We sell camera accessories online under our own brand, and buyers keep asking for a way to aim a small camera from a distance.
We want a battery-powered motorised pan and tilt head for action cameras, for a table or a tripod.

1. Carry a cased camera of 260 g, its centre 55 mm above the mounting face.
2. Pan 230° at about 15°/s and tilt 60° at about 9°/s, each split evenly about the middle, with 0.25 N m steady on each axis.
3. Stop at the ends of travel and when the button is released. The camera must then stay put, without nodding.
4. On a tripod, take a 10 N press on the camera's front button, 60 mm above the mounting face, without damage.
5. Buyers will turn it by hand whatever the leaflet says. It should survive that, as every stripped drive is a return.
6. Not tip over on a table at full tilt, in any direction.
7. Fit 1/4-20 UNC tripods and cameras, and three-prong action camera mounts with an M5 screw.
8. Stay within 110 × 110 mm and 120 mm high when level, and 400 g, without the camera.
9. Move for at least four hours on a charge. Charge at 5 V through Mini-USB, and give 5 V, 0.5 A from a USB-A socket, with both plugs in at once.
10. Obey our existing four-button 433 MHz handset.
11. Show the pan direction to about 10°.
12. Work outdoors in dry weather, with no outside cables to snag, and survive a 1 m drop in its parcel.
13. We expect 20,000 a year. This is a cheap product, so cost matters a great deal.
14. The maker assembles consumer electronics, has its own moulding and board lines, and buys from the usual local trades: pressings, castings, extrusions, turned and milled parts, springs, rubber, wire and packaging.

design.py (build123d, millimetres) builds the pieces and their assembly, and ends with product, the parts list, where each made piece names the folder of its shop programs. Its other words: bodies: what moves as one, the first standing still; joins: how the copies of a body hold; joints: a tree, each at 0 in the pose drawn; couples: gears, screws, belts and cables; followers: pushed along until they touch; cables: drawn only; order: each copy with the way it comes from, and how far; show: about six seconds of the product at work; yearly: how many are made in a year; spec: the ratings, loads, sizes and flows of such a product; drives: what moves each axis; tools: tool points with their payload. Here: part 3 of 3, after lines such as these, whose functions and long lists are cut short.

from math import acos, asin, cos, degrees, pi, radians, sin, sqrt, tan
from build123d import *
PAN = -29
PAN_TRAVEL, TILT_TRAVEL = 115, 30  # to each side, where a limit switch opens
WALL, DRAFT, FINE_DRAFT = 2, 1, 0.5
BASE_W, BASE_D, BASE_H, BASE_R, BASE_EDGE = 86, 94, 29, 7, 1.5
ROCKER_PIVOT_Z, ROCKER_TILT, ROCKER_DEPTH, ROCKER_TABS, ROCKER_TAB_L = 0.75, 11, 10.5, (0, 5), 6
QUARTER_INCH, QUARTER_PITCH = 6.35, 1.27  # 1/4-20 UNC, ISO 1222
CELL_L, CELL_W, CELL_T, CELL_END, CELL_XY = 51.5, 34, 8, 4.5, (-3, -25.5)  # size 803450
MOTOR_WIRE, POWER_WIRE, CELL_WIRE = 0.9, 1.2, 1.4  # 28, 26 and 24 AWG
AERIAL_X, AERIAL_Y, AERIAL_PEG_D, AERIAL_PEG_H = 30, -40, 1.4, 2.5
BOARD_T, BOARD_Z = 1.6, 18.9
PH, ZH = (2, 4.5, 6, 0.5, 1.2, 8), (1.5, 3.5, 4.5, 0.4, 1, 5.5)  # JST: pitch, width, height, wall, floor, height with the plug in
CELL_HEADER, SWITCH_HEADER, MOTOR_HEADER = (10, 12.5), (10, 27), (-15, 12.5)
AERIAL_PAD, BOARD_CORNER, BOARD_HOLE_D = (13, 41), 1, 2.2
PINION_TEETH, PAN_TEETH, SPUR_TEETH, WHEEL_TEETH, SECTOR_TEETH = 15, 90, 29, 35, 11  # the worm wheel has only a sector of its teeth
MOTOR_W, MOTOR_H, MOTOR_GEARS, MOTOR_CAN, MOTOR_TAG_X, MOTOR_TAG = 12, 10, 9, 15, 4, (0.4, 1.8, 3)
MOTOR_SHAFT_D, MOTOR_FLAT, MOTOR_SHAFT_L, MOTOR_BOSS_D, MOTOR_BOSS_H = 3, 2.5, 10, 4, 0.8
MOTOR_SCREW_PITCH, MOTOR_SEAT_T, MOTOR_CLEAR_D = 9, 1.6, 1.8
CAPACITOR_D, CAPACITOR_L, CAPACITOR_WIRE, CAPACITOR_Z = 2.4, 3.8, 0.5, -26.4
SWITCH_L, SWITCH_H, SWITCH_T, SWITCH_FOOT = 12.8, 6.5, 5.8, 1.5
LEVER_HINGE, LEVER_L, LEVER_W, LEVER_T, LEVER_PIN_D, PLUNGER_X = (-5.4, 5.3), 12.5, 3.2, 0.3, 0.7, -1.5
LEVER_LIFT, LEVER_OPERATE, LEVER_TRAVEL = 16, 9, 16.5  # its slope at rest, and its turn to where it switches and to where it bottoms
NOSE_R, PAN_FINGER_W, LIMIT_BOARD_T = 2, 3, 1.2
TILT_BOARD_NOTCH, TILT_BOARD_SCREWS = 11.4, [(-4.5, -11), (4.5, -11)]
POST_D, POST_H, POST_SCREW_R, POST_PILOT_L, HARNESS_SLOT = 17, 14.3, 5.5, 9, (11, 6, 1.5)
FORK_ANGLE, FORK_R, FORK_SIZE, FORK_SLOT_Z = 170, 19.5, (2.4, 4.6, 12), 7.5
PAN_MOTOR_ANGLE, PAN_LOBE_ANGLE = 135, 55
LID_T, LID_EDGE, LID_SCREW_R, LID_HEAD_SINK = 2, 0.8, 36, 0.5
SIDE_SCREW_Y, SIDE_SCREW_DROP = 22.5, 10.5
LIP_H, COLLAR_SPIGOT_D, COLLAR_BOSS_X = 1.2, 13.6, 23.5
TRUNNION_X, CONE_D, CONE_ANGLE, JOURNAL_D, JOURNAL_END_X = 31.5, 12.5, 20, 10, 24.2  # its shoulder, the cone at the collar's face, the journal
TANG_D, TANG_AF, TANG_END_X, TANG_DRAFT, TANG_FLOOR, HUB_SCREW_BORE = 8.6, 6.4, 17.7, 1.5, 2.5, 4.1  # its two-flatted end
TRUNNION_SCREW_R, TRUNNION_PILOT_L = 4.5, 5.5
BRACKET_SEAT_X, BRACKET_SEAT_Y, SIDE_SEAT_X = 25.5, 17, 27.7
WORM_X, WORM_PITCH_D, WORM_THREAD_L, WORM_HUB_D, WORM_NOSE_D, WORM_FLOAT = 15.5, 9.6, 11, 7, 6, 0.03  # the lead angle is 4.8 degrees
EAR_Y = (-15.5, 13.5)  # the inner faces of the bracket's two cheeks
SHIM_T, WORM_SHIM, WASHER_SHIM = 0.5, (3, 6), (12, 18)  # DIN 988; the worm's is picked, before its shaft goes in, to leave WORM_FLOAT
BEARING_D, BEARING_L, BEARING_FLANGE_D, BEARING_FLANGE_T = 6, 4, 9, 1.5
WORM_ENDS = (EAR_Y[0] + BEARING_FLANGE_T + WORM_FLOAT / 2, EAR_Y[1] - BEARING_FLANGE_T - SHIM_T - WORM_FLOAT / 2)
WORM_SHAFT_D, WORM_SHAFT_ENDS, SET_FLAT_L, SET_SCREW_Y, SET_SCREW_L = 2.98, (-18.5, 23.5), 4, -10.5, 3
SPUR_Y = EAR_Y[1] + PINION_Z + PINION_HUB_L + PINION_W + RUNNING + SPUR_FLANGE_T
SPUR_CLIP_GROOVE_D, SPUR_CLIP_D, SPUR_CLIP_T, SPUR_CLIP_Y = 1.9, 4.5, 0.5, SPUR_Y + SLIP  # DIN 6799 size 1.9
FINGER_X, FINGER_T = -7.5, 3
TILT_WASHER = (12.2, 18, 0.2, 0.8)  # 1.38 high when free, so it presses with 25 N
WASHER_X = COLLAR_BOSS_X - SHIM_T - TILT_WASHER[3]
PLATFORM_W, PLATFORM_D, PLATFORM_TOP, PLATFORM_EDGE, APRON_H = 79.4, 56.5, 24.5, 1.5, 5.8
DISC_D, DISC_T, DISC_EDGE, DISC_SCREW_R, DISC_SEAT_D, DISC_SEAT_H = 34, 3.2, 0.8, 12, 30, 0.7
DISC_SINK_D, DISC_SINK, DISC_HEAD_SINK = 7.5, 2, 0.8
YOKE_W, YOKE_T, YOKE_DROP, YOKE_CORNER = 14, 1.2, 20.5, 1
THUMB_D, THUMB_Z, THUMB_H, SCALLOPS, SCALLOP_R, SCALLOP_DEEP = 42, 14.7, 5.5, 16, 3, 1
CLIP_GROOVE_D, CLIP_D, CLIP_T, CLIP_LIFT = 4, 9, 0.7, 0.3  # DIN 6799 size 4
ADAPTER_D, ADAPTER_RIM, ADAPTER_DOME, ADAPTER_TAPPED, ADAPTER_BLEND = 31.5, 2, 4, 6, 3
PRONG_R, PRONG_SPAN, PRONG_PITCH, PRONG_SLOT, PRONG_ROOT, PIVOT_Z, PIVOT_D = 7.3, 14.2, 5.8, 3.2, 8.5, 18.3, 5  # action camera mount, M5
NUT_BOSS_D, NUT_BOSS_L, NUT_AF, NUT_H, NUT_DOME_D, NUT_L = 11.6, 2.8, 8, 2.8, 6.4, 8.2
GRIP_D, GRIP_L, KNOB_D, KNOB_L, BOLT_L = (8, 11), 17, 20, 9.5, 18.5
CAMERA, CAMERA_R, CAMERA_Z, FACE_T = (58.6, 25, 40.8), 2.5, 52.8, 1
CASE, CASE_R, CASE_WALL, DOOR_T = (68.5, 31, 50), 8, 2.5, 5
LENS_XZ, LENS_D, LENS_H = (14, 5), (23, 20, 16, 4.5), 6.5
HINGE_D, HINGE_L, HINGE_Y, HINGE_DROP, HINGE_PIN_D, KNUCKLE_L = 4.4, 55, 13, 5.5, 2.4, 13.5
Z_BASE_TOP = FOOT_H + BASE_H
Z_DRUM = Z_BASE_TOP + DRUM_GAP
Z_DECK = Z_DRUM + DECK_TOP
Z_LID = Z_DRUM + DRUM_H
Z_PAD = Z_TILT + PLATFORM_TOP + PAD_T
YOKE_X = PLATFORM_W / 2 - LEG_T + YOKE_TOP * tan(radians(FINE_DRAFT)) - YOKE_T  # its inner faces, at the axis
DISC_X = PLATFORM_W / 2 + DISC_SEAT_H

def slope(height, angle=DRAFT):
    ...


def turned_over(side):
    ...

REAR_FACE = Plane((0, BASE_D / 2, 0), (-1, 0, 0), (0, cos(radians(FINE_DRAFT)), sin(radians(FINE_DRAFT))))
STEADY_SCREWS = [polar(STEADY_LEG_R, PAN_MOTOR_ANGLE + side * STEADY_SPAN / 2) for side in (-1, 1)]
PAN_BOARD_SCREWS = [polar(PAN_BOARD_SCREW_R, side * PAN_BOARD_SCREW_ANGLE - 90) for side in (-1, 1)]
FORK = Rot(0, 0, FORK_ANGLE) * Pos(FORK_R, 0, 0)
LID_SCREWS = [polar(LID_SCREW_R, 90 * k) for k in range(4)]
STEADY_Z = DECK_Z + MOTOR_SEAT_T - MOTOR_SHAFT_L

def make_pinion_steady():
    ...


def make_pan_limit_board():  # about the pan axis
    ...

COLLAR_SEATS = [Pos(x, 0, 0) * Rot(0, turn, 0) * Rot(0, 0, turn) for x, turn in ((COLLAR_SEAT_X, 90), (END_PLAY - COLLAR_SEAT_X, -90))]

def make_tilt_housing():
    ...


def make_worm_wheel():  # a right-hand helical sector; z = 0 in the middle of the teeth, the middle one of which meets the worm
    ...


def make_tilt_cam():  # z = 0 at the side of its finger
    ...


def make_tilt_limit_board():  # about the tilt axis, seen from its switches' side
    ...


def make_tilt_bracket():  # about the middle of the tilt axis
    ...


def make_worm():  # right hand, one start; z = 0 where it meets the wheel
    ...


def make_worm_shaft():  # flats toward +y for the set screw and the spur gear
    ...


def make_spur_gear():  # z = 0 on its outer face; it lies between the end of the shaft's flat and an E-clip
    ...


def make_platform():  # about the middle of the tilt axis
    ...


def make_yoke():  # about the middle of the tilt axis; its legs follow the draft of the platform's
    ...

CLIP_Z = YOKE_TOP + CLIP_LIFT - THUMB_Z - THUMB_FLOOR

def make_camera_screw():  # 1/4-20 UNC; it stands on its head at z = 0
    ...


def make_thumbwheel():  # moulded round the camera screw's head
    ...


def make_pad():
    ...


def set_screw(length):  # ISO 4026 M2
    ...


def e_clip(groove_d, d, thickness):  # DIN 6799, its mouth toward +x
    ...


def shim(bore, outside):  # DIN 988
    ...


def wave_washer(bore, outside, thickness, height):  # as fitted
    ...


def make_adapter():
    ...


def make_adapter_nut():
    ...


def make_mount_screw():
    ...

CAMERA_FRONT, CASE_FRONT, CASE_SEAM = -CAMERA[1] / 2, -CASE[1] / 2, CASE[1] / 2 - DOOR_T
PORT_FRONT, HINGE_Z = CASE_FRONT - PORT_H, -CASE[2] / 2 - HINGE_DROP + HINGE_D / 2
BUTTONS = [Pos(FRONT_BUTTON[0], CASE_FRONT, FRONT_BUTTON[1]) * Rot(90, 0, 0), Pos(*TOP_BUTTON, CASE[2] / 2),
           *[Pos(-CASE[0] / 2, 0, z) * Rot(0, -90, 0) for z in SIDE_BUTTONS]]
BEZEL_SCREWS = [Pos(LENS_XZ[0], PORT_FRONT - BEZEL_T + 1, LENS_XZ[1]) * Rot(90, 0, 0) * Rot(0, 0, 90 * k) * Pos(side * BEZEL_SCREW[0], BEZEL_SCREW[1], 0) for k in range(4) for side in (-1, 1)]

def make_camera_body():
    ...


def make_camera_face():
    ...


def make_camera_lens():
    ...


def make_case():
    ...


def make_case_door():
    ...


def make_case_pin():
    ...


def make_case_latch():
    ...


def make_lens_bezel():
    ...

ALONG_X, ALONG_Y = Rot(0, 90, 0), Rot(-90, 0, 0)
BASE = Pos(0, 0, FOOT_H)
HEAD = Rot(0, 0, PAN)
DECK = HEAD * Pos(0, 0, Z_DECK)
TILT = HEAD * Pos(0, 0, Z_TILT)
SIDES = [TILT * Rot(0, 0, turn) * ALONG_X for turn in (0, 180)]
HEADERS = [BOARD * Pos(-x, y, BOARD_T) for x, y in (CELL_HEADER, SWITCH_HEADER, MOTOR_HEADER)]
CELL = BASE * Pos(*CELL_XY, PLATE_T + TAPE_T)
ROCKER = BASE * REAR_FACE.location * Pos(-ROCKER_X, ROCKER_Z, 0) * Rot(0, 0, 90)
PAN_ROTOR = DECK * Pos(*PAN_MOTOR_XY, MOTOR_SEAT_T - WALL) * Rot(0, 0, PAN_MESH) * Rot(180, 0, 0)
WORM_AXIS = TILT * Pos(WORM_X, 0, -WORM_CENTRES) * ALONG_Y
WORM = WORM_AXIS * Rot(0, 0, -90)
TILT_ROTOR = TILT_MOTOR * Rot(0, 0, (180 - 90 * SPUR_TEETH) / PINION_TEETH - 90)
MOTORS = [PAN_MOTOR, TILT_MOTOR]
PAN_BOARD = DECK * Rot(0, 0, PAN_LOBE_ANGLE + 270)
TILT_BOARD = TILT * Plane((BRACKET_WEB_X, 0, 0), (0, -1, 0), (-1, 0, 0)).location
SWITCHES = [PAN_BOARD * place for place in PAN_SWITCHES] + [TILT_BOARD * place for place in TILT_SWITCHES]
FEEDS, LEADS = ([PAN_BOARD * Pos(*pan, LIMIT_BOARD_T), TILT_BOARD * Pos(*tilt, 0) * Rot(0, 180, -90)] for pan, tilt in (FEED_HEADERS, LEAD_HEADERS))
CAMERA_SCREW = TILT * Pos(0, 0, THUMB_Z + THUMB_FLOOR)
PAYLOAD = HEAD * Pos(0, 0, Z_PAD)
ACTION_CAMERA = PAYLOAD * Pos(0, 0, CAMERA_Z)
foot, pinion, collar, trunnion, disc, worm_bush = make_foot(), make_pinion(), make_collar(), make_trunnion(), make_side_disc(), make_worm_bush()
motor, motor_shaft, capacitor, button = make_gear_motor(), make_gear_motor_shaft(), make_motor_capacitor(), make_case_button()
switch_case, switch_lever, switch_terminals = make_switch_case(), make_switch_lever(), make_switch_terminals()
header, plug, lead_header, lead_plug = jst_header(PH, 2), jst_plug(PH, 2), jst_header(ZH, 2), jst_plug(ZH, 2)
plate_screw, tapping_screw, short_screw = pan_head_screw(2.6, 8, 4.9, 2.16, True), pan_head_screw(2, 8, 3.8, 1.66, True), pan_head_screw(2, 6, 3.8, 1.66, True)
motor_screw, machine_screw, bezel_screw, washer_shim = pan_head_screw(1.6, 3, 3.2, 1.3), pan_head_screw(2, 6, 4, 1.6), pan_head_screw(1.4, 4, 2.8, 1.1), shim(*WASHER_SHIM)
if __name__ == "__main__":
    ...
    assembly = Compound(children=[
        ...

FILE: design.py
        *[seat * Pos(0, (MOTOR_TAG[1] + CAPACITOR_WIRE) / 2, CAPACITOR_Z) * ALONG_X * capacitor for seat in MOTORS],  # Motor capacitor
        HEAD * Location((0, 0, Z_DRUM + STEADY_Z), PAN_MOTOR_ANGLE) * make_pinion_steady(),  # Pinion steady-1
        *[DECK * Pos(x, y, 0) * tapping_screw for x, y in STEADY_SCREWS],  # Steady screw
        PAN_BOARD * make_pan_limit_board(),  # Pan limit board-1
        TILT_BOARD * make_tilt_limit_board(),  # Tilt limit board-1
        *[PAN_BOARD * Pos(x, y, LIMIT_BOARD_T) * short_screw for x, y in PAN_BOARD_SCREWS],  # Pan board screw
        *[TILT_BOARD * Pos(x, y, LIMIT_BOARD_T) * machine_screw for x, y in TILT_BOARD_SCREWS],  # Tilt board screw
        *[place * switch_case for place in SWITCHES],  # Limit switch
        *[place * switch_lever for place in SWITCHES],  # Switch lever
        *[place * turned_over(side) * switch_terminals for place, side in zip(SWITCHES, (-1, 1, -1, 1))],  # Switch terminals
        *[place * header for place in FEEDS],  # Feed header
        *[place * plug for place in FEEDS],  # Feed plug
        *[place * lead_header for place in LEADS],  # Lead header
        *[place * lead_plug for place in LEADS],  # Lead plug
        HEAD * Pos(0, 0, Z_LID) * make_tilt_housing(),  # Tilt housing-1
        *[HEAD * Pos(x, y, Z_LID + LID_T - LID_HEAD_SINK) * short_screw for x, y in LID_SCREWS],  # Lid screw
        *[TILT * seat * collar for seat in COLLAR_SEATS],  # Collar
        TILT * make_tilt_bracket(),  # Tilt bracket-1
        *[TILT * Pos(SIDE_SEAT_X, side * SIDE_SCREW_Y, -SIDE_SCREW_DROP) * ALONG_X * machine_screw for side in (-1, 1)],  # Bracket screw
        *[WORM_AXIS * Pos(0, 0, y) * Rot(flip, 0, 0) * worm_bush for y, flip in zip(EAR_Y, (0, 180))],  # Worm bush
        WORM * make_worm(),  # Worm-1
        WORM * make_worm_shaft(),  # Worm shaft-1
        WORM * Pos(0, MOTOR_FLAT - MOTOR_SHAFT_D / 2 + SET_SCREW_L, SET_SCREW_Y) * ALONG_Y * set_screw(SET_SCREW_L),  # Set screw-1
        WORM * Pos(0, 0, WORM_ENDS[1]) * shim(*WORM_SHIM),  # Worm shim-1
        WORM * Pos(0, 0, SPUR_Y) * make_spur_gear(),  # Spur gear-1
        WORM * Location((0, 0, SPUR_CLIP_Y), 90) * e_clip(SPUR_CLIP_GROOVE_D, SPUR_CLIP_D, SPUR_CLIP_T),  # Spur clip-1
        SIDES[0] * Pos(0, 0, WORM_X) * make_worm_wheel(),  # Worm wheel-1
        SIDES[0] * Pos(0, 0, FINGER_X) * make_tilt_cam(),  # Tilt cam-1
        SIDES[0] * Pos(0, 0, WASHER_X) * wave_washer(*TILT_WASHER),  # Wave washer-1
        *[SIDES[0] * Pos(0, 0, x) * washer_shim for x in (WASHER_X - SHIM_T, COLLAR_BOSS_X - SHIM_T)],  # Washer shim
        *[side * Pos(0, 0, TRUNNION_X) * trunnion for side in SIDES],  # Trunnion
        *[side * Pos(0, 0, TANG_END_X + TANG_FLOOR) * tapping_screw for side in SIDES],  # Hub screw
        *[side * Pos(x, 0, YOKE_X + YOKE_T + slope(x, FINE_DRAFT)) * short_screw for side in SIDES for x in (-TRUNNION_SCREW_R, TRUNNION_SCREW_R)],  # Trunnion screw
        TILT * make_platform(),  # Platform-1
        TILT * make_yoke(),  # Yoke-1
        *[side * Pos(0, 0, DISC_X) * disc for side in SIDES],  # Side disc
        *[side * Pos(0, 0, DISC_X + DISC_T - DISC_SINK) * machine_screw for side in SIDES],  # Centre screw
        *[side * Pos(x, 0, DISC_X + DISC_T - DISC_HEAD_SINK) * machine_screw for side in SIDES for x in (-DISC_SCREW_R, DISC_SCREW_R)],  # Yoke screw
        *[side * Pos(0, y, DISC_X + DISC_T - DISC_HEAD_SINK) * short_screw for side in SIDES for y in (-DISC_SCREW_R, DISC_SCREW_R)],  # Disc screw
        CAMERA_SCREW * make_camera_screw(),  # Camera screw-1
        TILT * Pos(0, 0, THUMB_Z) * make_thumbwheel(),  # Thumbwheel-1
        CAMERA_SCREW * Pos(0, 0, CLIP_Z) * e_clip(CLIP_GROOVE_D, CLIP_D, CLIP_T),  # E-clip-1
        TILT * Pos(0, 0, PLATFORM_TOP) * make_pad(),  # Pad-1
        PAYLOAD * make_adapter(),  # Camera adapter-1
        PAYLOAD * Pos(-PRONG_SPAN / 2, 0, PIVOT_Z) * Rot(0, -90, 0) * make_adapter_nut(),  # Adapter nut-1
        PAYLOAD * Pos(PRONG_SPAN / 2, 0, PIVOT_Z) * ALONG_X * make_mount_screw(),  # Mount screw-1
        ACTION_CAMERA * make_case(),  # Camera case-1
        ACTION_CAMERA * make_case_door(),  # Case door-1
        ACTION_CAMERA * Pos(0, HINGE_Y, HINGE_Z) * ALONG_X * make_case_pin(),  # Case pin-1
        ACTION_CAMERA * Pos(0, 0, CASE[2] / 2) * make_case_latch(),  # Case latch-1
        *[ACTION_CAMERA * place * button for place in BUTTONS],  # Case button
        ACTION_CAMERA * make_lens_bezel(),  # Lens bezel-1
        *[ACTION_CAMERA * place * bezel_screw for place in BEZEL_SCREWS],  # Bezel screw
        ACTION_CAMERA * make_camera_body(),  # Camera body-1
        ACTION_CAMERA * make_camera_face(),  # Camera face-1
        ACTION_CAMERA * Pos(LENS_XZ[0], CAMERA_FRONT, LENS_XZ[1]) * Rot(90, 0, 0) * make_camera_lens(),  # Camera lens-1
    ])


# ---------------------------------------------------------------- product
GREY, BLACK, WHITE = "#46474c plastic", "#1c1c1e plastic", "#eceae2 plastic"
WORLD = Location()


def at(place, *point):
    return [round(v, 3) for v in (place * Pos(*point)).position]


def way(place, *direction):
    return [round(b - a, 3) for a, b in zip(at(place, 0, 0, 0), at(place, *direction))]


def copies(name, *numbers):
    return [f"{name}-{k}" for k in numbers]


def made(name, material, finish):
    return {name: {"folder": name.lower().replace(" ", "_"), "material": material, "finish": finish}}


def bought(name, unit, material, finish, grams, **more):
    return {name: {"bought": unit, "material": material, "finish": finish, "grams": grams, **more}}


def thread(male, d, pitch, start, end):
    return {"male": male, "d": d, "pitch": pitch, "from": start, "to": end}


def put(names, place, direction, travel):
    return {"put": names, "from": way(place, *direction), "travel": travel}


def cable(colour, d, *points):
    return {"d": d, "finish": f"{colour} pvc", "through": list(points)}


def on_base(point, heading=None, place=WORLD):
    return ["base", at(place, *point), *([way(place, *heading)] if heading else [])]


def on_head(point, heading=None, place=HEAD):
    return ["turntable", *on_base(point, heading, place)[1:]]


def plug_end(header, pin, ways, sense, series=PH, on=on_base):
    """At the back of a plug; sense is 1 for a lead that starts there, -1 for one that ends there."""
    return on((series[0] * (pin - (ways - 1) / 2), 0, series[-1]), (0, 0, sense), header)


def motor_lead(which, pin, *points):
    """From the edge of a motor's tag, by points about the tilt axis, to its plug on the limit board."""
    tag = on_head(((2 * pin - 1) * MOTOR_TAG_X, -MOTOR_TAG[1] / 2, -MOTOR_GEARS - MOTOR_CAN - MOTOR_TAG[2] / 2), (0, -1, 0), MOTORS[which])
    return [tag, *[on_head(point, None, TILT) for point in points], plug_end(LEADS[which], pin, 2, -1, ZH, on_head)]


def harness(pin, *points):
    """From the motor plug, round the board's edge, up the hollow post, in which the leads twist, through the drum's fork, two abreast,
    and by points about the tilt axis to the feed plug of a limit board."""
    x, lane = MOTOR_HEADER[0] - PH[0] * (pin - 1.5), 1.5 - pin
    across, z = MOTOR_WIRE * (0.5 if pin % 2 == 0 else -0.5), FORK_SLOT_Z + MOTOR_WIRE * (1.7 - pin // 2)
    return [plug_end(HEADERS[2], pin, 4, 1), on_base((x, 8.5, 8.3), (0, -1, 0)), on_base((x, 4.5, 12.3), (0, 0, 1)), on_base(((x + lane) / 2, 2.2, 21)),
            on_base((lane, 0, Z_BASE_TOP), (0, 0, 1)), on_head((lane, 0, Z_LID), (0, 0, 1), WORLD),
            *[on_head((along, across, z), (1, 0, 0), DECK * FORK) for along in (POST_SCREW_R - FORK_R, FORK_SIZE[0] / 2)],
            *[on_head(point, None, TILT) for point in points], plug_end(FEEDS[pin < 2], pin % 2, 2, -1, PH, on_head)]


def cell_lead(pin):
    side = 1 - 2 * pin
    return [on_base((CELL_L / 2, -1.5 * side, CELL_T / 2), (1, 0, 0), CELL), on_base((28 + side, -20, 8.5), (0, 1, 0)), on_base((21 + side, -5, 7.5)),
            on_base((CELL_HEADER[0] + 1 + side, 7.5, 7), (-0.4, 1, 0)), plug_end(HEADERS[0], pin, 2, -1)]


PAN_MOTOR_UNIT, TILT_MOTOR_UNIT = "micro metal gear motor N20, 3 V, 15 rpm", "micro metal gear motor N20, 3 V, 100 rpm"
SWITCH_UNIT, ROCKER_UNIT = "subminiature microswitch with lever, 13 x 6, 3 A, angled PCB pins", "rectangular rocker switch 15 x 10.5, cut-out 13.5 x 8.5, 1-pole, 3 A"
CELL_UNIT = "lithium polymer pouch cell 803450, 3.7 V, 1500 mAh, leads"
ADAPTER_UNIT, CASE_UNIT, CAMERA_UNIT = "action camera tripod adapter 1/4-20", "waterproof action camera case", "action camera 59 x 41 x 25"
MOTOR_THREADS = [thread(False, 1.6, 0.35, [side * MOTOR_SCREW_PITCH / 2, 0, 0], [side * MOTOR_SCREW_PITCH / 2, 0, -1.5]) for side in (-1, 1)]
SWITCH_PARTS = [[f"{name}-{k}" for name in ("Limit switch", "Switch lever", "Switch terminals")] for k in (1, 2, 3, 4)]
SWITCH_JOINTS = ["pan limit right", "pan limit left", "tilt limit down", "tilt limit up"]
CAMERA_PARTS, CASE_DOOR_PARTS = ["Camera body-1", "Camera face-1", "Camera lens-1"], ["Case door-1", "Case pin-1", "Case latch-1"]
CASE_FRONT_PARTS = ["Camera case-1", "Lens bezel-1", *copies("Case button", *range(1, 5)), *copies("Bezel screw", *range(1, 9))]

product = {
    "name": "Motorized pan and tilt camera head",
    "yearly": 20000,
    "pieces": {
        **made("Base shell", "ABS", GREY), **made("Bottom plate", "ABS", GREY), **made("Drum", "ABS", GREY), **made("Tilt housing", "ABS", GREY),
        **made("Platform", "ABS", GREY), **made("Side disc", "ABS", GREY), **made("Thumbwheel", "ABS", BLACK), **made("Pad", "rubber", "#2a2a2c rubber"),
        **made("Pan gear", "acetal (POM)", WHITE), **made("Thrust ring", "acetal (POM)", BLACK), **made("Pan bush", "acetal (POM)", WHITE),
        **made("Pan retainer", "acetal (POM)", WHITE), **made("Collar", "acetal (POM)", BLACK), **made("Worm wheel", "acetal (POM)", BLACK),
        **made("Spur gear", "acetal (POM)", BLACK), **made("Tilt cam", "acetal (POM)", WHITE), **made("Trunnion", "zinc", "#161618 plating"),
        **made("Pinion", "PA6-GF30", BLACK), **made("Pinion steady", "acetal (POM)", WHITE),
        **made("Tripod socket", "brass C360", "brass"), **made("Worm", "brass C360", "brass"), **made("Worm shaft", "stainless steel 303", "stainless steel"),
        **made("Pan limit board", "FR4", "green"), **made("Tilt limit board", "FR4", "green"),

        **made("Tilt bracket", "steel DC01", "zinc steel"), **made("Yoke", "steel DC01", "zinc steel"),
        **made("Camera screw", "cold-heading steel C10C", "nickel"), **made("Main board", "FR4", "green"), **made("Cell tape", "foam", "white foam"),
        "Foot": {"bought": "FOOT 11x1.5"}, "Plate screw": {"bought": "TAPPING 2.6x8"},
        **{name: {"bought": "TAPPING 2x6", "finish": "nickel"} for name in ("Board screw", "Pan board screw", "Lid screw", "Trunnion screw", "Disc screw")},
        **{name: {"bought": "TAPPING 2x8", "finish": "nickel"} for name in ("Gear screw", "Retainer screw", "Steady screw", "Hub screw")},
        **{name: {"bought": "ISO7045 M2x6", "finish": "nickel"} for name in ("Bracket screw", "Tilt board screw", "Centre screw", "Yoke screw")},
        "Motor screw": {"bought": "ISO7045 M1.6x3"}, "Set screw": {"bought": "ISO4026 M2x3"},
        "E-clip": {"bought": "DIN6799 4"}, "Spur clip": {"bought": "DIN6799 1.9"},
        **bought("Worm shim", "shim ring 3 x 6 x 0.5, steel, DIN 988", "steel strip, cold rolled", "steel", 0.083),
        **bought("Washer shim", "shim ring 12 x 18 x 0.5, steel, DIN 988", "steel strip, cold rolled", "steel", 0.55),
        **bought("Pan shim", "shim ring 17 x 24 x 0.5, steel, DIN 988", "steel strip, cold rolled", "steel", 0.88),
        **bought("Wave washer", "wave spring washer 12 x 18 x 0.2, for 12 mm shaft, 25 N", "spring steel", "bright steel", 0.216, flexible=True),
        **bought("Pan washer", "wave spring washer 17 x 24 x 0.25, for 17 mm shaft, 30 N", "spring steel", "bright steel", 0.432, flexible=True),
        **bought("Worm bush", "flanged sintered bush 3 x 6 x 4, flange 9 x 1.5", "sintered bronze SINT-A50, oil-soaked", "bronze", 0.91),
        **bought("Pan motor", PAN_MOTOR_UNIT, "steel", "zinc steel", 8.5, threads=MOTOR_THREADS), **bought("Pan motor shaft", PAN_MOTOR_UNIT, "steel", "steel", 1.5),
        **bought("Tilt motor", TILT_MOTOR_UNIT, "steel", "zinc steel", 8.5, threads=MOTOR_THREADS), **bought("Tilt motor shaft", TILT_MOTOR_UNIT, "steel", "steel", 1.5),
        **bought("Limit switch", SWITCH_UNIT, "pbt", "black plastic", 0.45), **bought("Switch lever", SWITCH_UNIT, "stainless steel 301", "stainless steel", 0.1),
        **bought("Switch terminals", SWITCH_UNIT, "brass", "silver-plated", 0.04), **bought("Motor capacitor", "axial ceramic capacitor 100 nF, 50 V", "copper, epoxy", "yellow plastic", 0.1),
        **bought("Power switch", ROCKER_UNIT, "pa66", "black plastic", 1.4), **bought("Power rocker", ROCKER_UNIT, "pa66", "black plastic", 0.5),
        **bought("Cell", CELL_UNIT, "foil pouch, lithium polymer", "silver foil", 27.2), **bought("Cell protection", CELL_UNIT, "circuit board under polyimide tape", "yellow tape", 0.85),
        **bought("USB-A socket", "USB 2.0 type A receptacle, 5 V 1.5 A", "brass", "nickel", 1.8), **bought("Mini-USB socket", "USB Mini-B receptacle, 5 V 1 A", "brass", "nickel", 0.7),
        **{f"{use} {part}": {"bought": f"JST {series} {ways}-way {part}, {amps} A", "material": "pa66", "finish": WHITE, "grams": 0.03 * amps * ways}
           for use, series, ways, amps in (("Cell", "PH", 2, 2), ("Switch", "PH", 2, 2), ("Motor", "PH", 4, 2), ("Feed", "PH", 2, 2), ("Lead", "ZH", 2, 1)) for part in ("header", "plug")},
        **bought("Camera adapter", ADAPTER_UNIT, "PC", "#111113 plastic", 7, threads=[thread(False, QUARTER_INCH, QUARTER_PITCH, [0, 0, 0], [0, 0, ADAPTER_TAPPED])]),
        **bought("Adapter nut", ADAPTER_UNIT, "steel", "chrome", 1.6, threads=[thread(False, PIVOT_D, 0.8, [0, 0, 0], [0, 0, NUT_L - NUT_DOME_D / 2])]),
        **bought("Mount screw", "action camera thumb screw M5", "PC, steel", "#111113 plastic", 8, threads=[thread(True, PIVOT_D, 0.8, [0, 0, 2 - PRONG_SPAN], [0, 0, -BOLT_L])]),
        **bought("Camera case", CASE_UNIT, "PC", "clear", 36, prop=True), **bought("Case door", CASE_UNIT, "PC", "clear", 13, prop=True),
        **bought("Case pin", CASE_UNIT, "steel", "chrome", 2, prop=True), **bought("Case latch", CASE_UNIT, "PC", "#38393d plastic", 6, prop=True),
        **bought("Case button", CASE_UNIT, "steel", "chrome", 1.1, prop=True), **bought("Lens bezel", CASE_UNIT, "PC", "#232327 plastic", 2.4, prop=True),
        **bought("Bezel screw", CASE_UNIT, "steel", "nickel", 0.1, prop=True),
        **bought("Camera body", CAMERA_UNIT, "ABS", "#d8d8d6 plastic", 50, prop=True), **bought("Camera face", CAMERA_UNIT, "ABS", "#b5a678 paint", 3, prop=True),
        **bought("Camera lens", CAMERA_UNIT, "ABS, glass", "#0e0e10 plastic", 5, prop=True),
    },
    "bodies": {
        "base": ["Base shell-1"],
        "turntable": ["Drum-1", "Pan bush-1", "Pan motor-1", "Pinion steady-1", "Pan limit board-1", "Tilt motor-1", "Tilt housing-1", "Tilt bracket-1", "Tilt limit board-1",
                      *[c for name in ("Motor screw", "Limit switch", "Switch terminals", "Lid screw") for c in copies(name, 1, 2, 3, 4)],
                      *[c for name in ("Motor capacitor", "Steady screw", "Pan board screw", "Tilt board screw", "Feed header", "Feed plug", "Lead header", "Lead plug",
                                       "Collar", "Bracket screw", "Worm bush") for c in copies(name, 1, 2)]],
        "platform": ["Platform-1", "Yoke-1", "Worm wheel-1", "Tilt cam-1", "Wave washer-1", "Camera screw-1", "Thumbwheel-1", "E-clip-1", "Pad-1",
                     *[c for name in ("Trunnion", "Hub screw", "Side disc", "Centre screw", "Washer shim") for c in copies(name, 1, 2)],
                     *[c for name in ("Trunnion screw", "Yoke screw", "Disc screw") for c in copies(name, 1, 2, 3, 4)],
                     "Camera adapter-1", "Adapter nut-1", "Mount screw-1", *CAMERA_PARTS, *CASE_FRONT_PARTS, *CASE_DOOR_PARTS],
        "pan rotor": ["Pan motor shaft-1", "Pinion-1"],
        "tilt rotor": ["Tilt motor shaft-1", "Pinion-2"],
        "worm": ["Worm-1", "Worm shaft-1", "Set screw-1", "Worm shim-1", "Spur gear-1", "Spur clip-1"],
        "rocker": ["Power rocker-1"],
        **{name: [f"Switch lever-{k + 1}"] for k, name in enumerate(SWITCH_JOINTS)},
    },
    # The set screw goes in with removable thread lock. The motors' screws have a dry nylon patch, as the liquid would crack the drum's ABS. No join names either
    # A plastic-safe PTFE grease goes on the worm and its thrust faces, all teeth, the steady, the pan bush and the thrust ring; the collars stay dry.
    "joins": [
        ["Bottom plate-1", "Tripod socket-1", "overmould"], ["Cell tape-1", "Bottom plate-1", "glue"], ["Cell-1", "Cell tape-1", "glue"],
        ["Cell protection-1", "Cell-1", "glue"],
        *[[foot_copy, "Bottom plate-1", "glue"] for foot_copy in copies("Foot", 1, 2, 3, 4)],
        *[[f"{name}-1", "Main board-1", "solder"] for name in ("USB-A socket", "Mini-USB socket", "Cell header", "Switch header", "Motor header")],
        *[[f"{use} plug-{k}", f"{use} header-{k}", "press"]
          for use, count in (("Cell", 1), ("Switch", 1), ("Motor", 1), ("Feed", 2), ("Lead", 2)) for k in range(1, count + 1)],
        *[[part, f"{axis} limit board-1", "solder"] for k, axis in ((1, "Pan"), (2, "Tilt"))
          for part in (f"Feed header-{k}", f"Lead header-{k}", *copies("Switch terminals", 2 * k - 1, 2 * k))],
        ["Motor capacitor-1", "Pan motor-1", "solder"], ["Motor capacitor-2", "Tilt motor-1", "solder"],
        ["Power switch-1", "Base shell-1", "snap"], ["Pan bush-1", "Drum-1", "press"], *[[collar_copy, "Tilt housing-1", "press"] for collar_copy in copies("Collar", 1, 2)],
        ["Trunnion-1", "Worm wheel-1", "press"], ["Trunnion-2", "Tilt cam-1", "press"], ["Tilt cam-1", "Worm wheel-1", "press"],
        *[[f"Worm bush-{k}", "Tilt bracket-1", "press"] for k in (1, 2)],
        ["Thumbwheel-1", "Camera screw-1", "overmould"], ["Pad-1", "Platform-1", "glue"],
    ],
    "joints": [
        {"name": "pan", "type": "hinge", "on": "base", "moves": "turntable", "at": [0, 0, Z_DECK], "axis": [0, 0, 1], "range": [-PAN_TRAVEL - PAN, PAN_TRAVEL - PAN]},
        {"name": "tilt", "type": "hinge", "on": "turntable", "moves": "platform", "at": at(TILT, 0, 0, 0), "axis": way(TILT, 1, 0, 0), "range": [-TILT_TRAVEL, TILT_TRAVEL]},
        *[{"name": name, "type": "hinge", "on": "turntable", "moves": name, "at": at(place, 0, 0, 0), "axis": way(place, 0, 0, 1)}
          for name, place in (("pan rotor", PAN_ROTOR), ("worm", WORM), ("tilt rotor", TILT_ROTOR))],
        *[{"name": name, "type": "hinge", "on": "turntable", "moves": name, "at": at(place, *LEVER_HINGE, SWITCH_T / 2), "axis": way(place, 0, 0, -1), "range": [0, LEVER_TRAVEL]}
          for name, place in zip(SWITCH_JOINTS, SWITCHES)],
        {"name": "power", "type": "hinge", "on": "base", "moves": "rocker", "at": at(ROCKER, 0, 0, ROCKER_PIVOT_Z), "axis": way(ROCKER, 0, 1, 0), "range": [0, 2 * ROCKER_TILT]},
    ],
    "couples": [
        {"follows": "pan rotor", "drive": "pan", "ratio": -PAN_TEETH / PINION_TEETH, "between": ["Pinion-1", "Pan gear-1"]},
        {"follows": "worm", "drive": "tilt", "ratio": -WHEEL_TEETH, "between": ["Worm-1", "Worm wheel-1"]},
        {"follows": "tilt rotor", "drive": "worm", "ratio": -SPUR_TEETH / PINION_TEETH, "between": ["Pinion-2", "Spur gear-1"]},
    ],
    "followers": [{"joint": name, "between": [f"Switch lever-{k + 1}", "Pan retainer-1" if k < 2 else "Tilt cam-1"], "toward": -1} for k, name in enumerate(SWITCH_JOINTS)],
    # The driver limits each motor's current from the first instant, so that the joint gets its peak and no more.
    # Pan: 0.24 A gives 0.09 N m, 0.5 at the gear, less 0.1 of drag; with the steady the motor's bush takes 9 N of the tooth load, and may take 10.
    # Tilt: 0.2 A gives 0.033 N m, 0.5 to 0.75 at the wheel as the grease ages, less 0.12 of drag; the rated load asks 0.02 of the motor's steady 0.03.
    "drives": [
        {"joint": "pan", "by": ["Pan motor-1", "Pan motor shaft-1"], "rated": 0.25, "peak": 0.4, "speed": 15},
        {"joint": "tilt", "by": ["Tilt motor-1", "Tilt motor shaft-1"], "rated": 0.25, "peak": 0.4, "speed": 9},
    ],
    "tools": [{"on": "Platform-1", "at": [0, 0, Z_PAD + CAMERA_Z], "payload_kg": 0.26}],
    # Rails: 5 V 0.5 A in at the Mini-USB socket, to the charger only. Cell, 3.7 V 1.5 A, by its own protection board, its 2-way plug, a resettable fuse and the
    # rocker switch (the only overall stop) to the motor driver, the controller, the receiver's 3.3 V 0.2 A regulator and the booster.
    # The booster feeds the USB-A socket, 5 V 0.5 A, through a load switch that limits at 0.6 A (1.1 A from the cell); the socket's data pins are open.
    # Tilt motor: bridge A of the DRV8847, limited to 0.2 A, motor plug pins 1 and 2. Pan motor: bridge B, 0.24 A, pins 3 and 4. They are pulsed to 3 V, one at a time.
    # The controller reads both sense resistors, and switches off a motor that stays at its limit, until the other way is asked for.
    # The harness parts into two feed plugs. On each limit board one line passes two normally closed switches, whose diodes point opposite ways, so that
    # the motor can back off. Each motor comes with its capacitor and its two leads in a smaller plug.
    # The receiver's aerial is a wire laid round the inside of the base; its far end is open. There are no brakes, encoders or fans.
    "cables": [
        cable("blue", MOTOR_WIRE, *harness(0, (-22.9, -1, -24.4), (-23, -14, -22.2), (-19.5, -24.4, -21.2), (-8, -25.8, -21), (3.5, -25.8, -21), (7.6, -23.2, -21))),
        cable("white", MOTOR_WIRE, *harness(1, (-24, -1, -24.4), (-24.1, -14, -23.4), (-20, -24.8, -23), (-8, -25.8, -23), (3.5, -25.8, -23), (7.6, -23.2, -23))),
        cable("yellow", MOTOR_WIRE, *harness(2, (-22.9, -1, -25.8), (-21.2, -9, -24.6), (-18.6, -16.8, -20.6))),
        cable("green", MOTOR_WIRE, *harness(3, (-24, -1, -25.8), (-22.4, -10, -25.2), (-19.2, -16, -22), (-16, -20.4, -19.4))),
        cable("red", MOTOR_WIRE, *motor_lead(0, 0, (-13, 18.5, -8.6), (-12.9, 10.5, -9), (-12.9, 2, -14.5), (-13.4, -11.5, -20))),
        cable("black", MOTOR_WIRE, *motor_lead(0, 1, (-14.2, 11, -10), (-13.4, 2, -16.5), (-12.2, -12.5, -21.5))),
        cable("red", MOTOR_WIRE, *motor_lead(1, 0, (8.7, -15, -14.8), (7, -19.4, -15))), cable("black", MOTOR_WIRE, *motor_lead(1, 1, (8.7, -15, -21.2), (7, -19, -17.8))),
        cable("red", CELL_WIRE, *cell_lead(0)), cable("black", CELL_WIRE, *cell_lead(1)),
        cable("red", POWER_WIRE, on_base((ROCKER_TABS[0] - 0.4, 0, -ROCKER_DEPTH - 4), (-1, 0, 0), ROCKER), on_base((17, 29.5, 7)), plug_end(HEADERS[1], 0, 2, -1)),
        cable("red", POWER_WIRE, on_base((ROCKER_TABS[1], 0, -ROCKER_DEPTH - ROCKER_TAB_L), (0, 0, -1), ROCKER), on_base((22, 21, 16)), on_base((16, 18, 8.5)),
              on_base((9.5, 22, 7.5)), plug_end(HEADERS[1], 1, 2, -1)),
        cable("black", MOTOR_WIRE, on_base((*AERIAL_PAD, BOARD_Z + BOARD_T), (0, 0, 1), BASE),
              *[on_base((x, y, BASE_H - WALL - MOTOR_WIRE / 2), heading, BASE) for x, y, heading in (
                  (AERIAL_X - 10, AERIAL_PAD[1], (1, 0, 0)), (AERIAL_X, AERIAL_PAD[1] - 10, (0, -1, 0)), (AERIAL_X, AERIAL_Y + 10, (0, -1, 0)),
                  (AERIAL_X - 10, AERIAL_Y, (-1, 0, 0)), (-AERIAL_X, AERIAL_Y, (-1, 0, 0)))]),
    ],
    "order": [
        {"put": ["Base shell-1"]},
        put(["Pan gear-1"], WORLD, (0, 0, 1), 20), put(copies("Gear screw", 1, 2, 3), WORLD, (0, 0, 1), 20), put(["Thrust ring-1"], WORLD, (0, 0, 1), 20),
        *[{"group": f"{axis.lower()} motor", "steps": [{"put": [f"{axis} motor-1", f"{axis} motor shaft-1"]}, put([f"Motor capacitor-{k + 1}"], MOTORS[k], (0, 1, 0), 8)]}
          for k, axis in enumerate(("Pan", "Tilt"))],
        *[{"group": f"{axis.lower()} limits", "steps": [
            {"put": [f"{axis} limit board-1"]}, *[put(parts, board, (0, 0, 1), 12) for parts in SWITCH_PARTS[2 * k:2 * k + 2]],
            put([f"Feed header-{k + 1}", f"Lead header-{k + 1}"], FEEDS[k], (0, 0, 1), 12)]} for k, (axis, board) in enumerate((("Pan", PAN_BOARD), ("Tilt", TILT_BOARD)))],
        {"group": "turntable", "steps": [
            {"put": ["Drum-1"]}, put(["Pan bush-1"], WORLD, (0, 0, 1), 15), put(["@pan motor"], WORLD, (0, 0, 1), 20),
            put(copies("Motor screw", 1, 2), WORLD, (0, 0, -1), 15), put(["Pinion-1"], WORLD, (0, 0, -1), 15),
            put(["Pinion steady-1"], WORLD, (0, 0, -1), 15), put(copies("Steady screw", 1, 2), WORLD, (0, 0, 1), 30),
            put(["@pan limits"], WORLD, (0, 0, 1), 20), put(copies("Pan board screw", 1, 2), WORLD, (0, 0, 1), 15), put(["Lead plug-1"], WORLD, (0, 0, 1), 15)]},
        put(["@turntable"], WORLD, (0, 0, 1), 25), *[put([name], WORLD, (0, 0, 1), 30) for name in ("Pan shim-1", "Pan washer-1", "Pan retainer-1")],
        put(copies("Retainer screw", 1, 2), WORLD, (0, 0, 1), 30), put(["Feed plug-1"], WORLD, (0, 0, 1), 15),
        {"group": "tilt unit", "steps": [
            {"put": ["Tilt bracket-1"]},
            *[{"put": [f"Worm bush-{k}"], "path": [way(HEAD, 0, side * BEARING_L, 0), [0, 0, 20]]} for k, side in ((1, 1), (2, -1))],
            put(["Worm-1"], WORLD, (0, 0, 1), 20), put(["Worm shim-1"], WORLD, (0, 0, 1), 20), put(["Worm shaft-1"], HEAD, (0, 1, 0), 50), put(["Set screw-1"], HEAD, (1, 0, 0), 15),
            put(["@tilt motor"], HEAD, (0, -1, 0), 45), put(copies("Motor screw", 3, 4), HEAD, (0, 1, 0), 20),
            put(["Pinion-2"], HEAD, (0, 1, 0), 20), put(["Spur gear-1"], HEAD, (0, 1, 0), 20), put(["Spur clip-1"], WORM, (0, -1, 0), 6),
            put(["@tilt limits"], HEAD, (-1, 0, 0), 15), put(copies("Tilt board screw", 1, 2), HEAD, (-1, 0, 0), 20), put(["Lead plug-2", "Feed plug-2"], HEAD, (1, 0, 0), 10)]},
        {"group": "wheel set", "steps": [{"put": ["Worm wheel-1"]}, put(["Tilt cam-1"], HEAD, (-1, 0, 0), 10), *[put([name], HEAD, (1, 0, 0), 10) for name in ("Washer shim-1", "Wave washer-1", "Washer shim-2")]]},
        {"group": "housing", "steps": [
            {"put": ["Tilt housing-1"]}, *[put([f"Collar-{k + 1}"], SIDES[k], (0, 0, 1), 20) for k in (0, 1)],
            {"put": ["@wheel set"], "path": [way(HEAD, -0.7, 0, 0), [0, 0, -45]]},
            put(["@tilt unit"], WORLD, (0, 0, -1), 35), put(copies("Bracket screw", 1, 2), HEAD, (1, 0, 0), 20)]},
        put(["@housing"], WORLD, (0, 0, 1), 30), put(copies("Lid screw", 1, 2, 3, 4), WORLD, (0, 0, 1), 50),
        *[put([f"{name}-{k + 1}"], SIDES[k], (0, 0, 1), 30) for k in (0, 1) for name in ("Trunnion", "Hub screw")],
        {"group": "camera screw", "steps": [{"put": ["Camera screw-1"]}, put(["Thumbwheel-1"], WORLD, (0, 0, -1), 15)]},
        {"group": "yoke", "steps": [{"put": ["Yoke-1"]}, put(["@camera screw"], WORLD, (0, 0, -1), 55), put(["E-clip-1"], HEAD, (-1, 0, 0), 15)]},
        {"group": "platform", "steps": [{"put": ["Platform-1"]}, put(["@yoke"], WORLD, (0, 0, -1), 55), put(["Pad-1"], WORLD, (0, 0, 1), 15)]},
        put(["@platform"], WORLD, (0, 0, 1), 40),
        *[put(names, SIDES[k], (0, 0, 1), 15) for k in (0, 1) for names in (
            copies("Trunnion screw", 2 * k + 1, 2 * k + 2), [f"Side disc-{k + 1}"],
            [f"Centre screw-{k + 1}", *copies("Yoke screw", 2 * k + 1, 2 * k + 2), *copies("Disc screw", 2 * k + 1, 2 * k + 2)])],
        {"group": "board", "steps": [
            {"put": ["Main board-1"]}, put(["Mini-USB socket-1"], WORLD, (0, 0, 1), 10), put(["USB-A socket-1", "Cell header-1", "Switch header-1", "Motor header-1"], WORLD, (0, 0, -1), 10)]},
        {"put": ["@board"], "path": [[0, -2.5, 0], [0, 0, -30]]}, put(copies("Board screw", 1, 2, 3), WORLD, (0, 0, -1), 30),
        put(["Power switch-1", "Power rocker-1"], REAR_FACE.location, (0, 0, 1), 25), put(["Cell plug-1", "Switch plug-1", "Motor plug-1"], WORLD, (0, 0, -1), 25),
        {"group": "bottom", "steps": [
            {"put": ["Bottom plate-1"]}, put(["Tripod socket-1"], WORLD, (0, 0, 1), 20),
            put(["Cell tape-1"], WORLD, (0, 0, 1), 15), put(["Cell-1", "Cell protection-1"], WORLD, (0, 0, 1), 15)]},
        put(["@bottom"], WORLD, (0, 0, -1), 20), put(copies("Plate screw", 1, 2, 3, 4), WORLD, (0, 0, -1), 25), put(copies("Foot", 1, 2, 3, 4), WORLD, (0, 0, -1), 10),
        {"group": "camera", "steps": [{"put": CAMERA_PARTS}, put(CASE_FRONT_PARTS, HEAD, (0, -1, 0), 40), put(CASE_DOOR_PARTS, HEAD, (0, 1, 0), 40)]},
        put(["Camera adapter-1", "Adapter nut-1"], WORLD, (0, 0, 1), 15), put(["@camera"], WORLD, (0, 0, 1), 25), put(["Mount screw-1"], HEAD, (1, 0, 0), 25),
    ],
    "show": [
        {"move": {"power": 2 * ROCKER_TILT}, "seconds": 0.3},
        {"move": {"pan": -PAN_TRAVEL - PAN, "tilt": -TILT_TRAVEL}, "seconds": 1.5},
        {"move": {"pan": PAN_TRAVEL - PAN, "tilt": -10}, "seconds": 2.5},
        {"move": {"pan": 60, "tilt": TILT_TRAVEL}, "seconds": 1.5},
        {"move": {"pan": 0, "tilt": 0}, "seconds": 1.2},
    ],
    "spec": {"grams": 280 + 17, "volts": 3.7, "mates": [["Tripod socket-1", "1/4-20"], ["Camera screw-1", "1/4-20"]],
             "loads": [{"joint": joint, "newton_metres": 0.25} for joint in ("pan", "tilt")]},
}
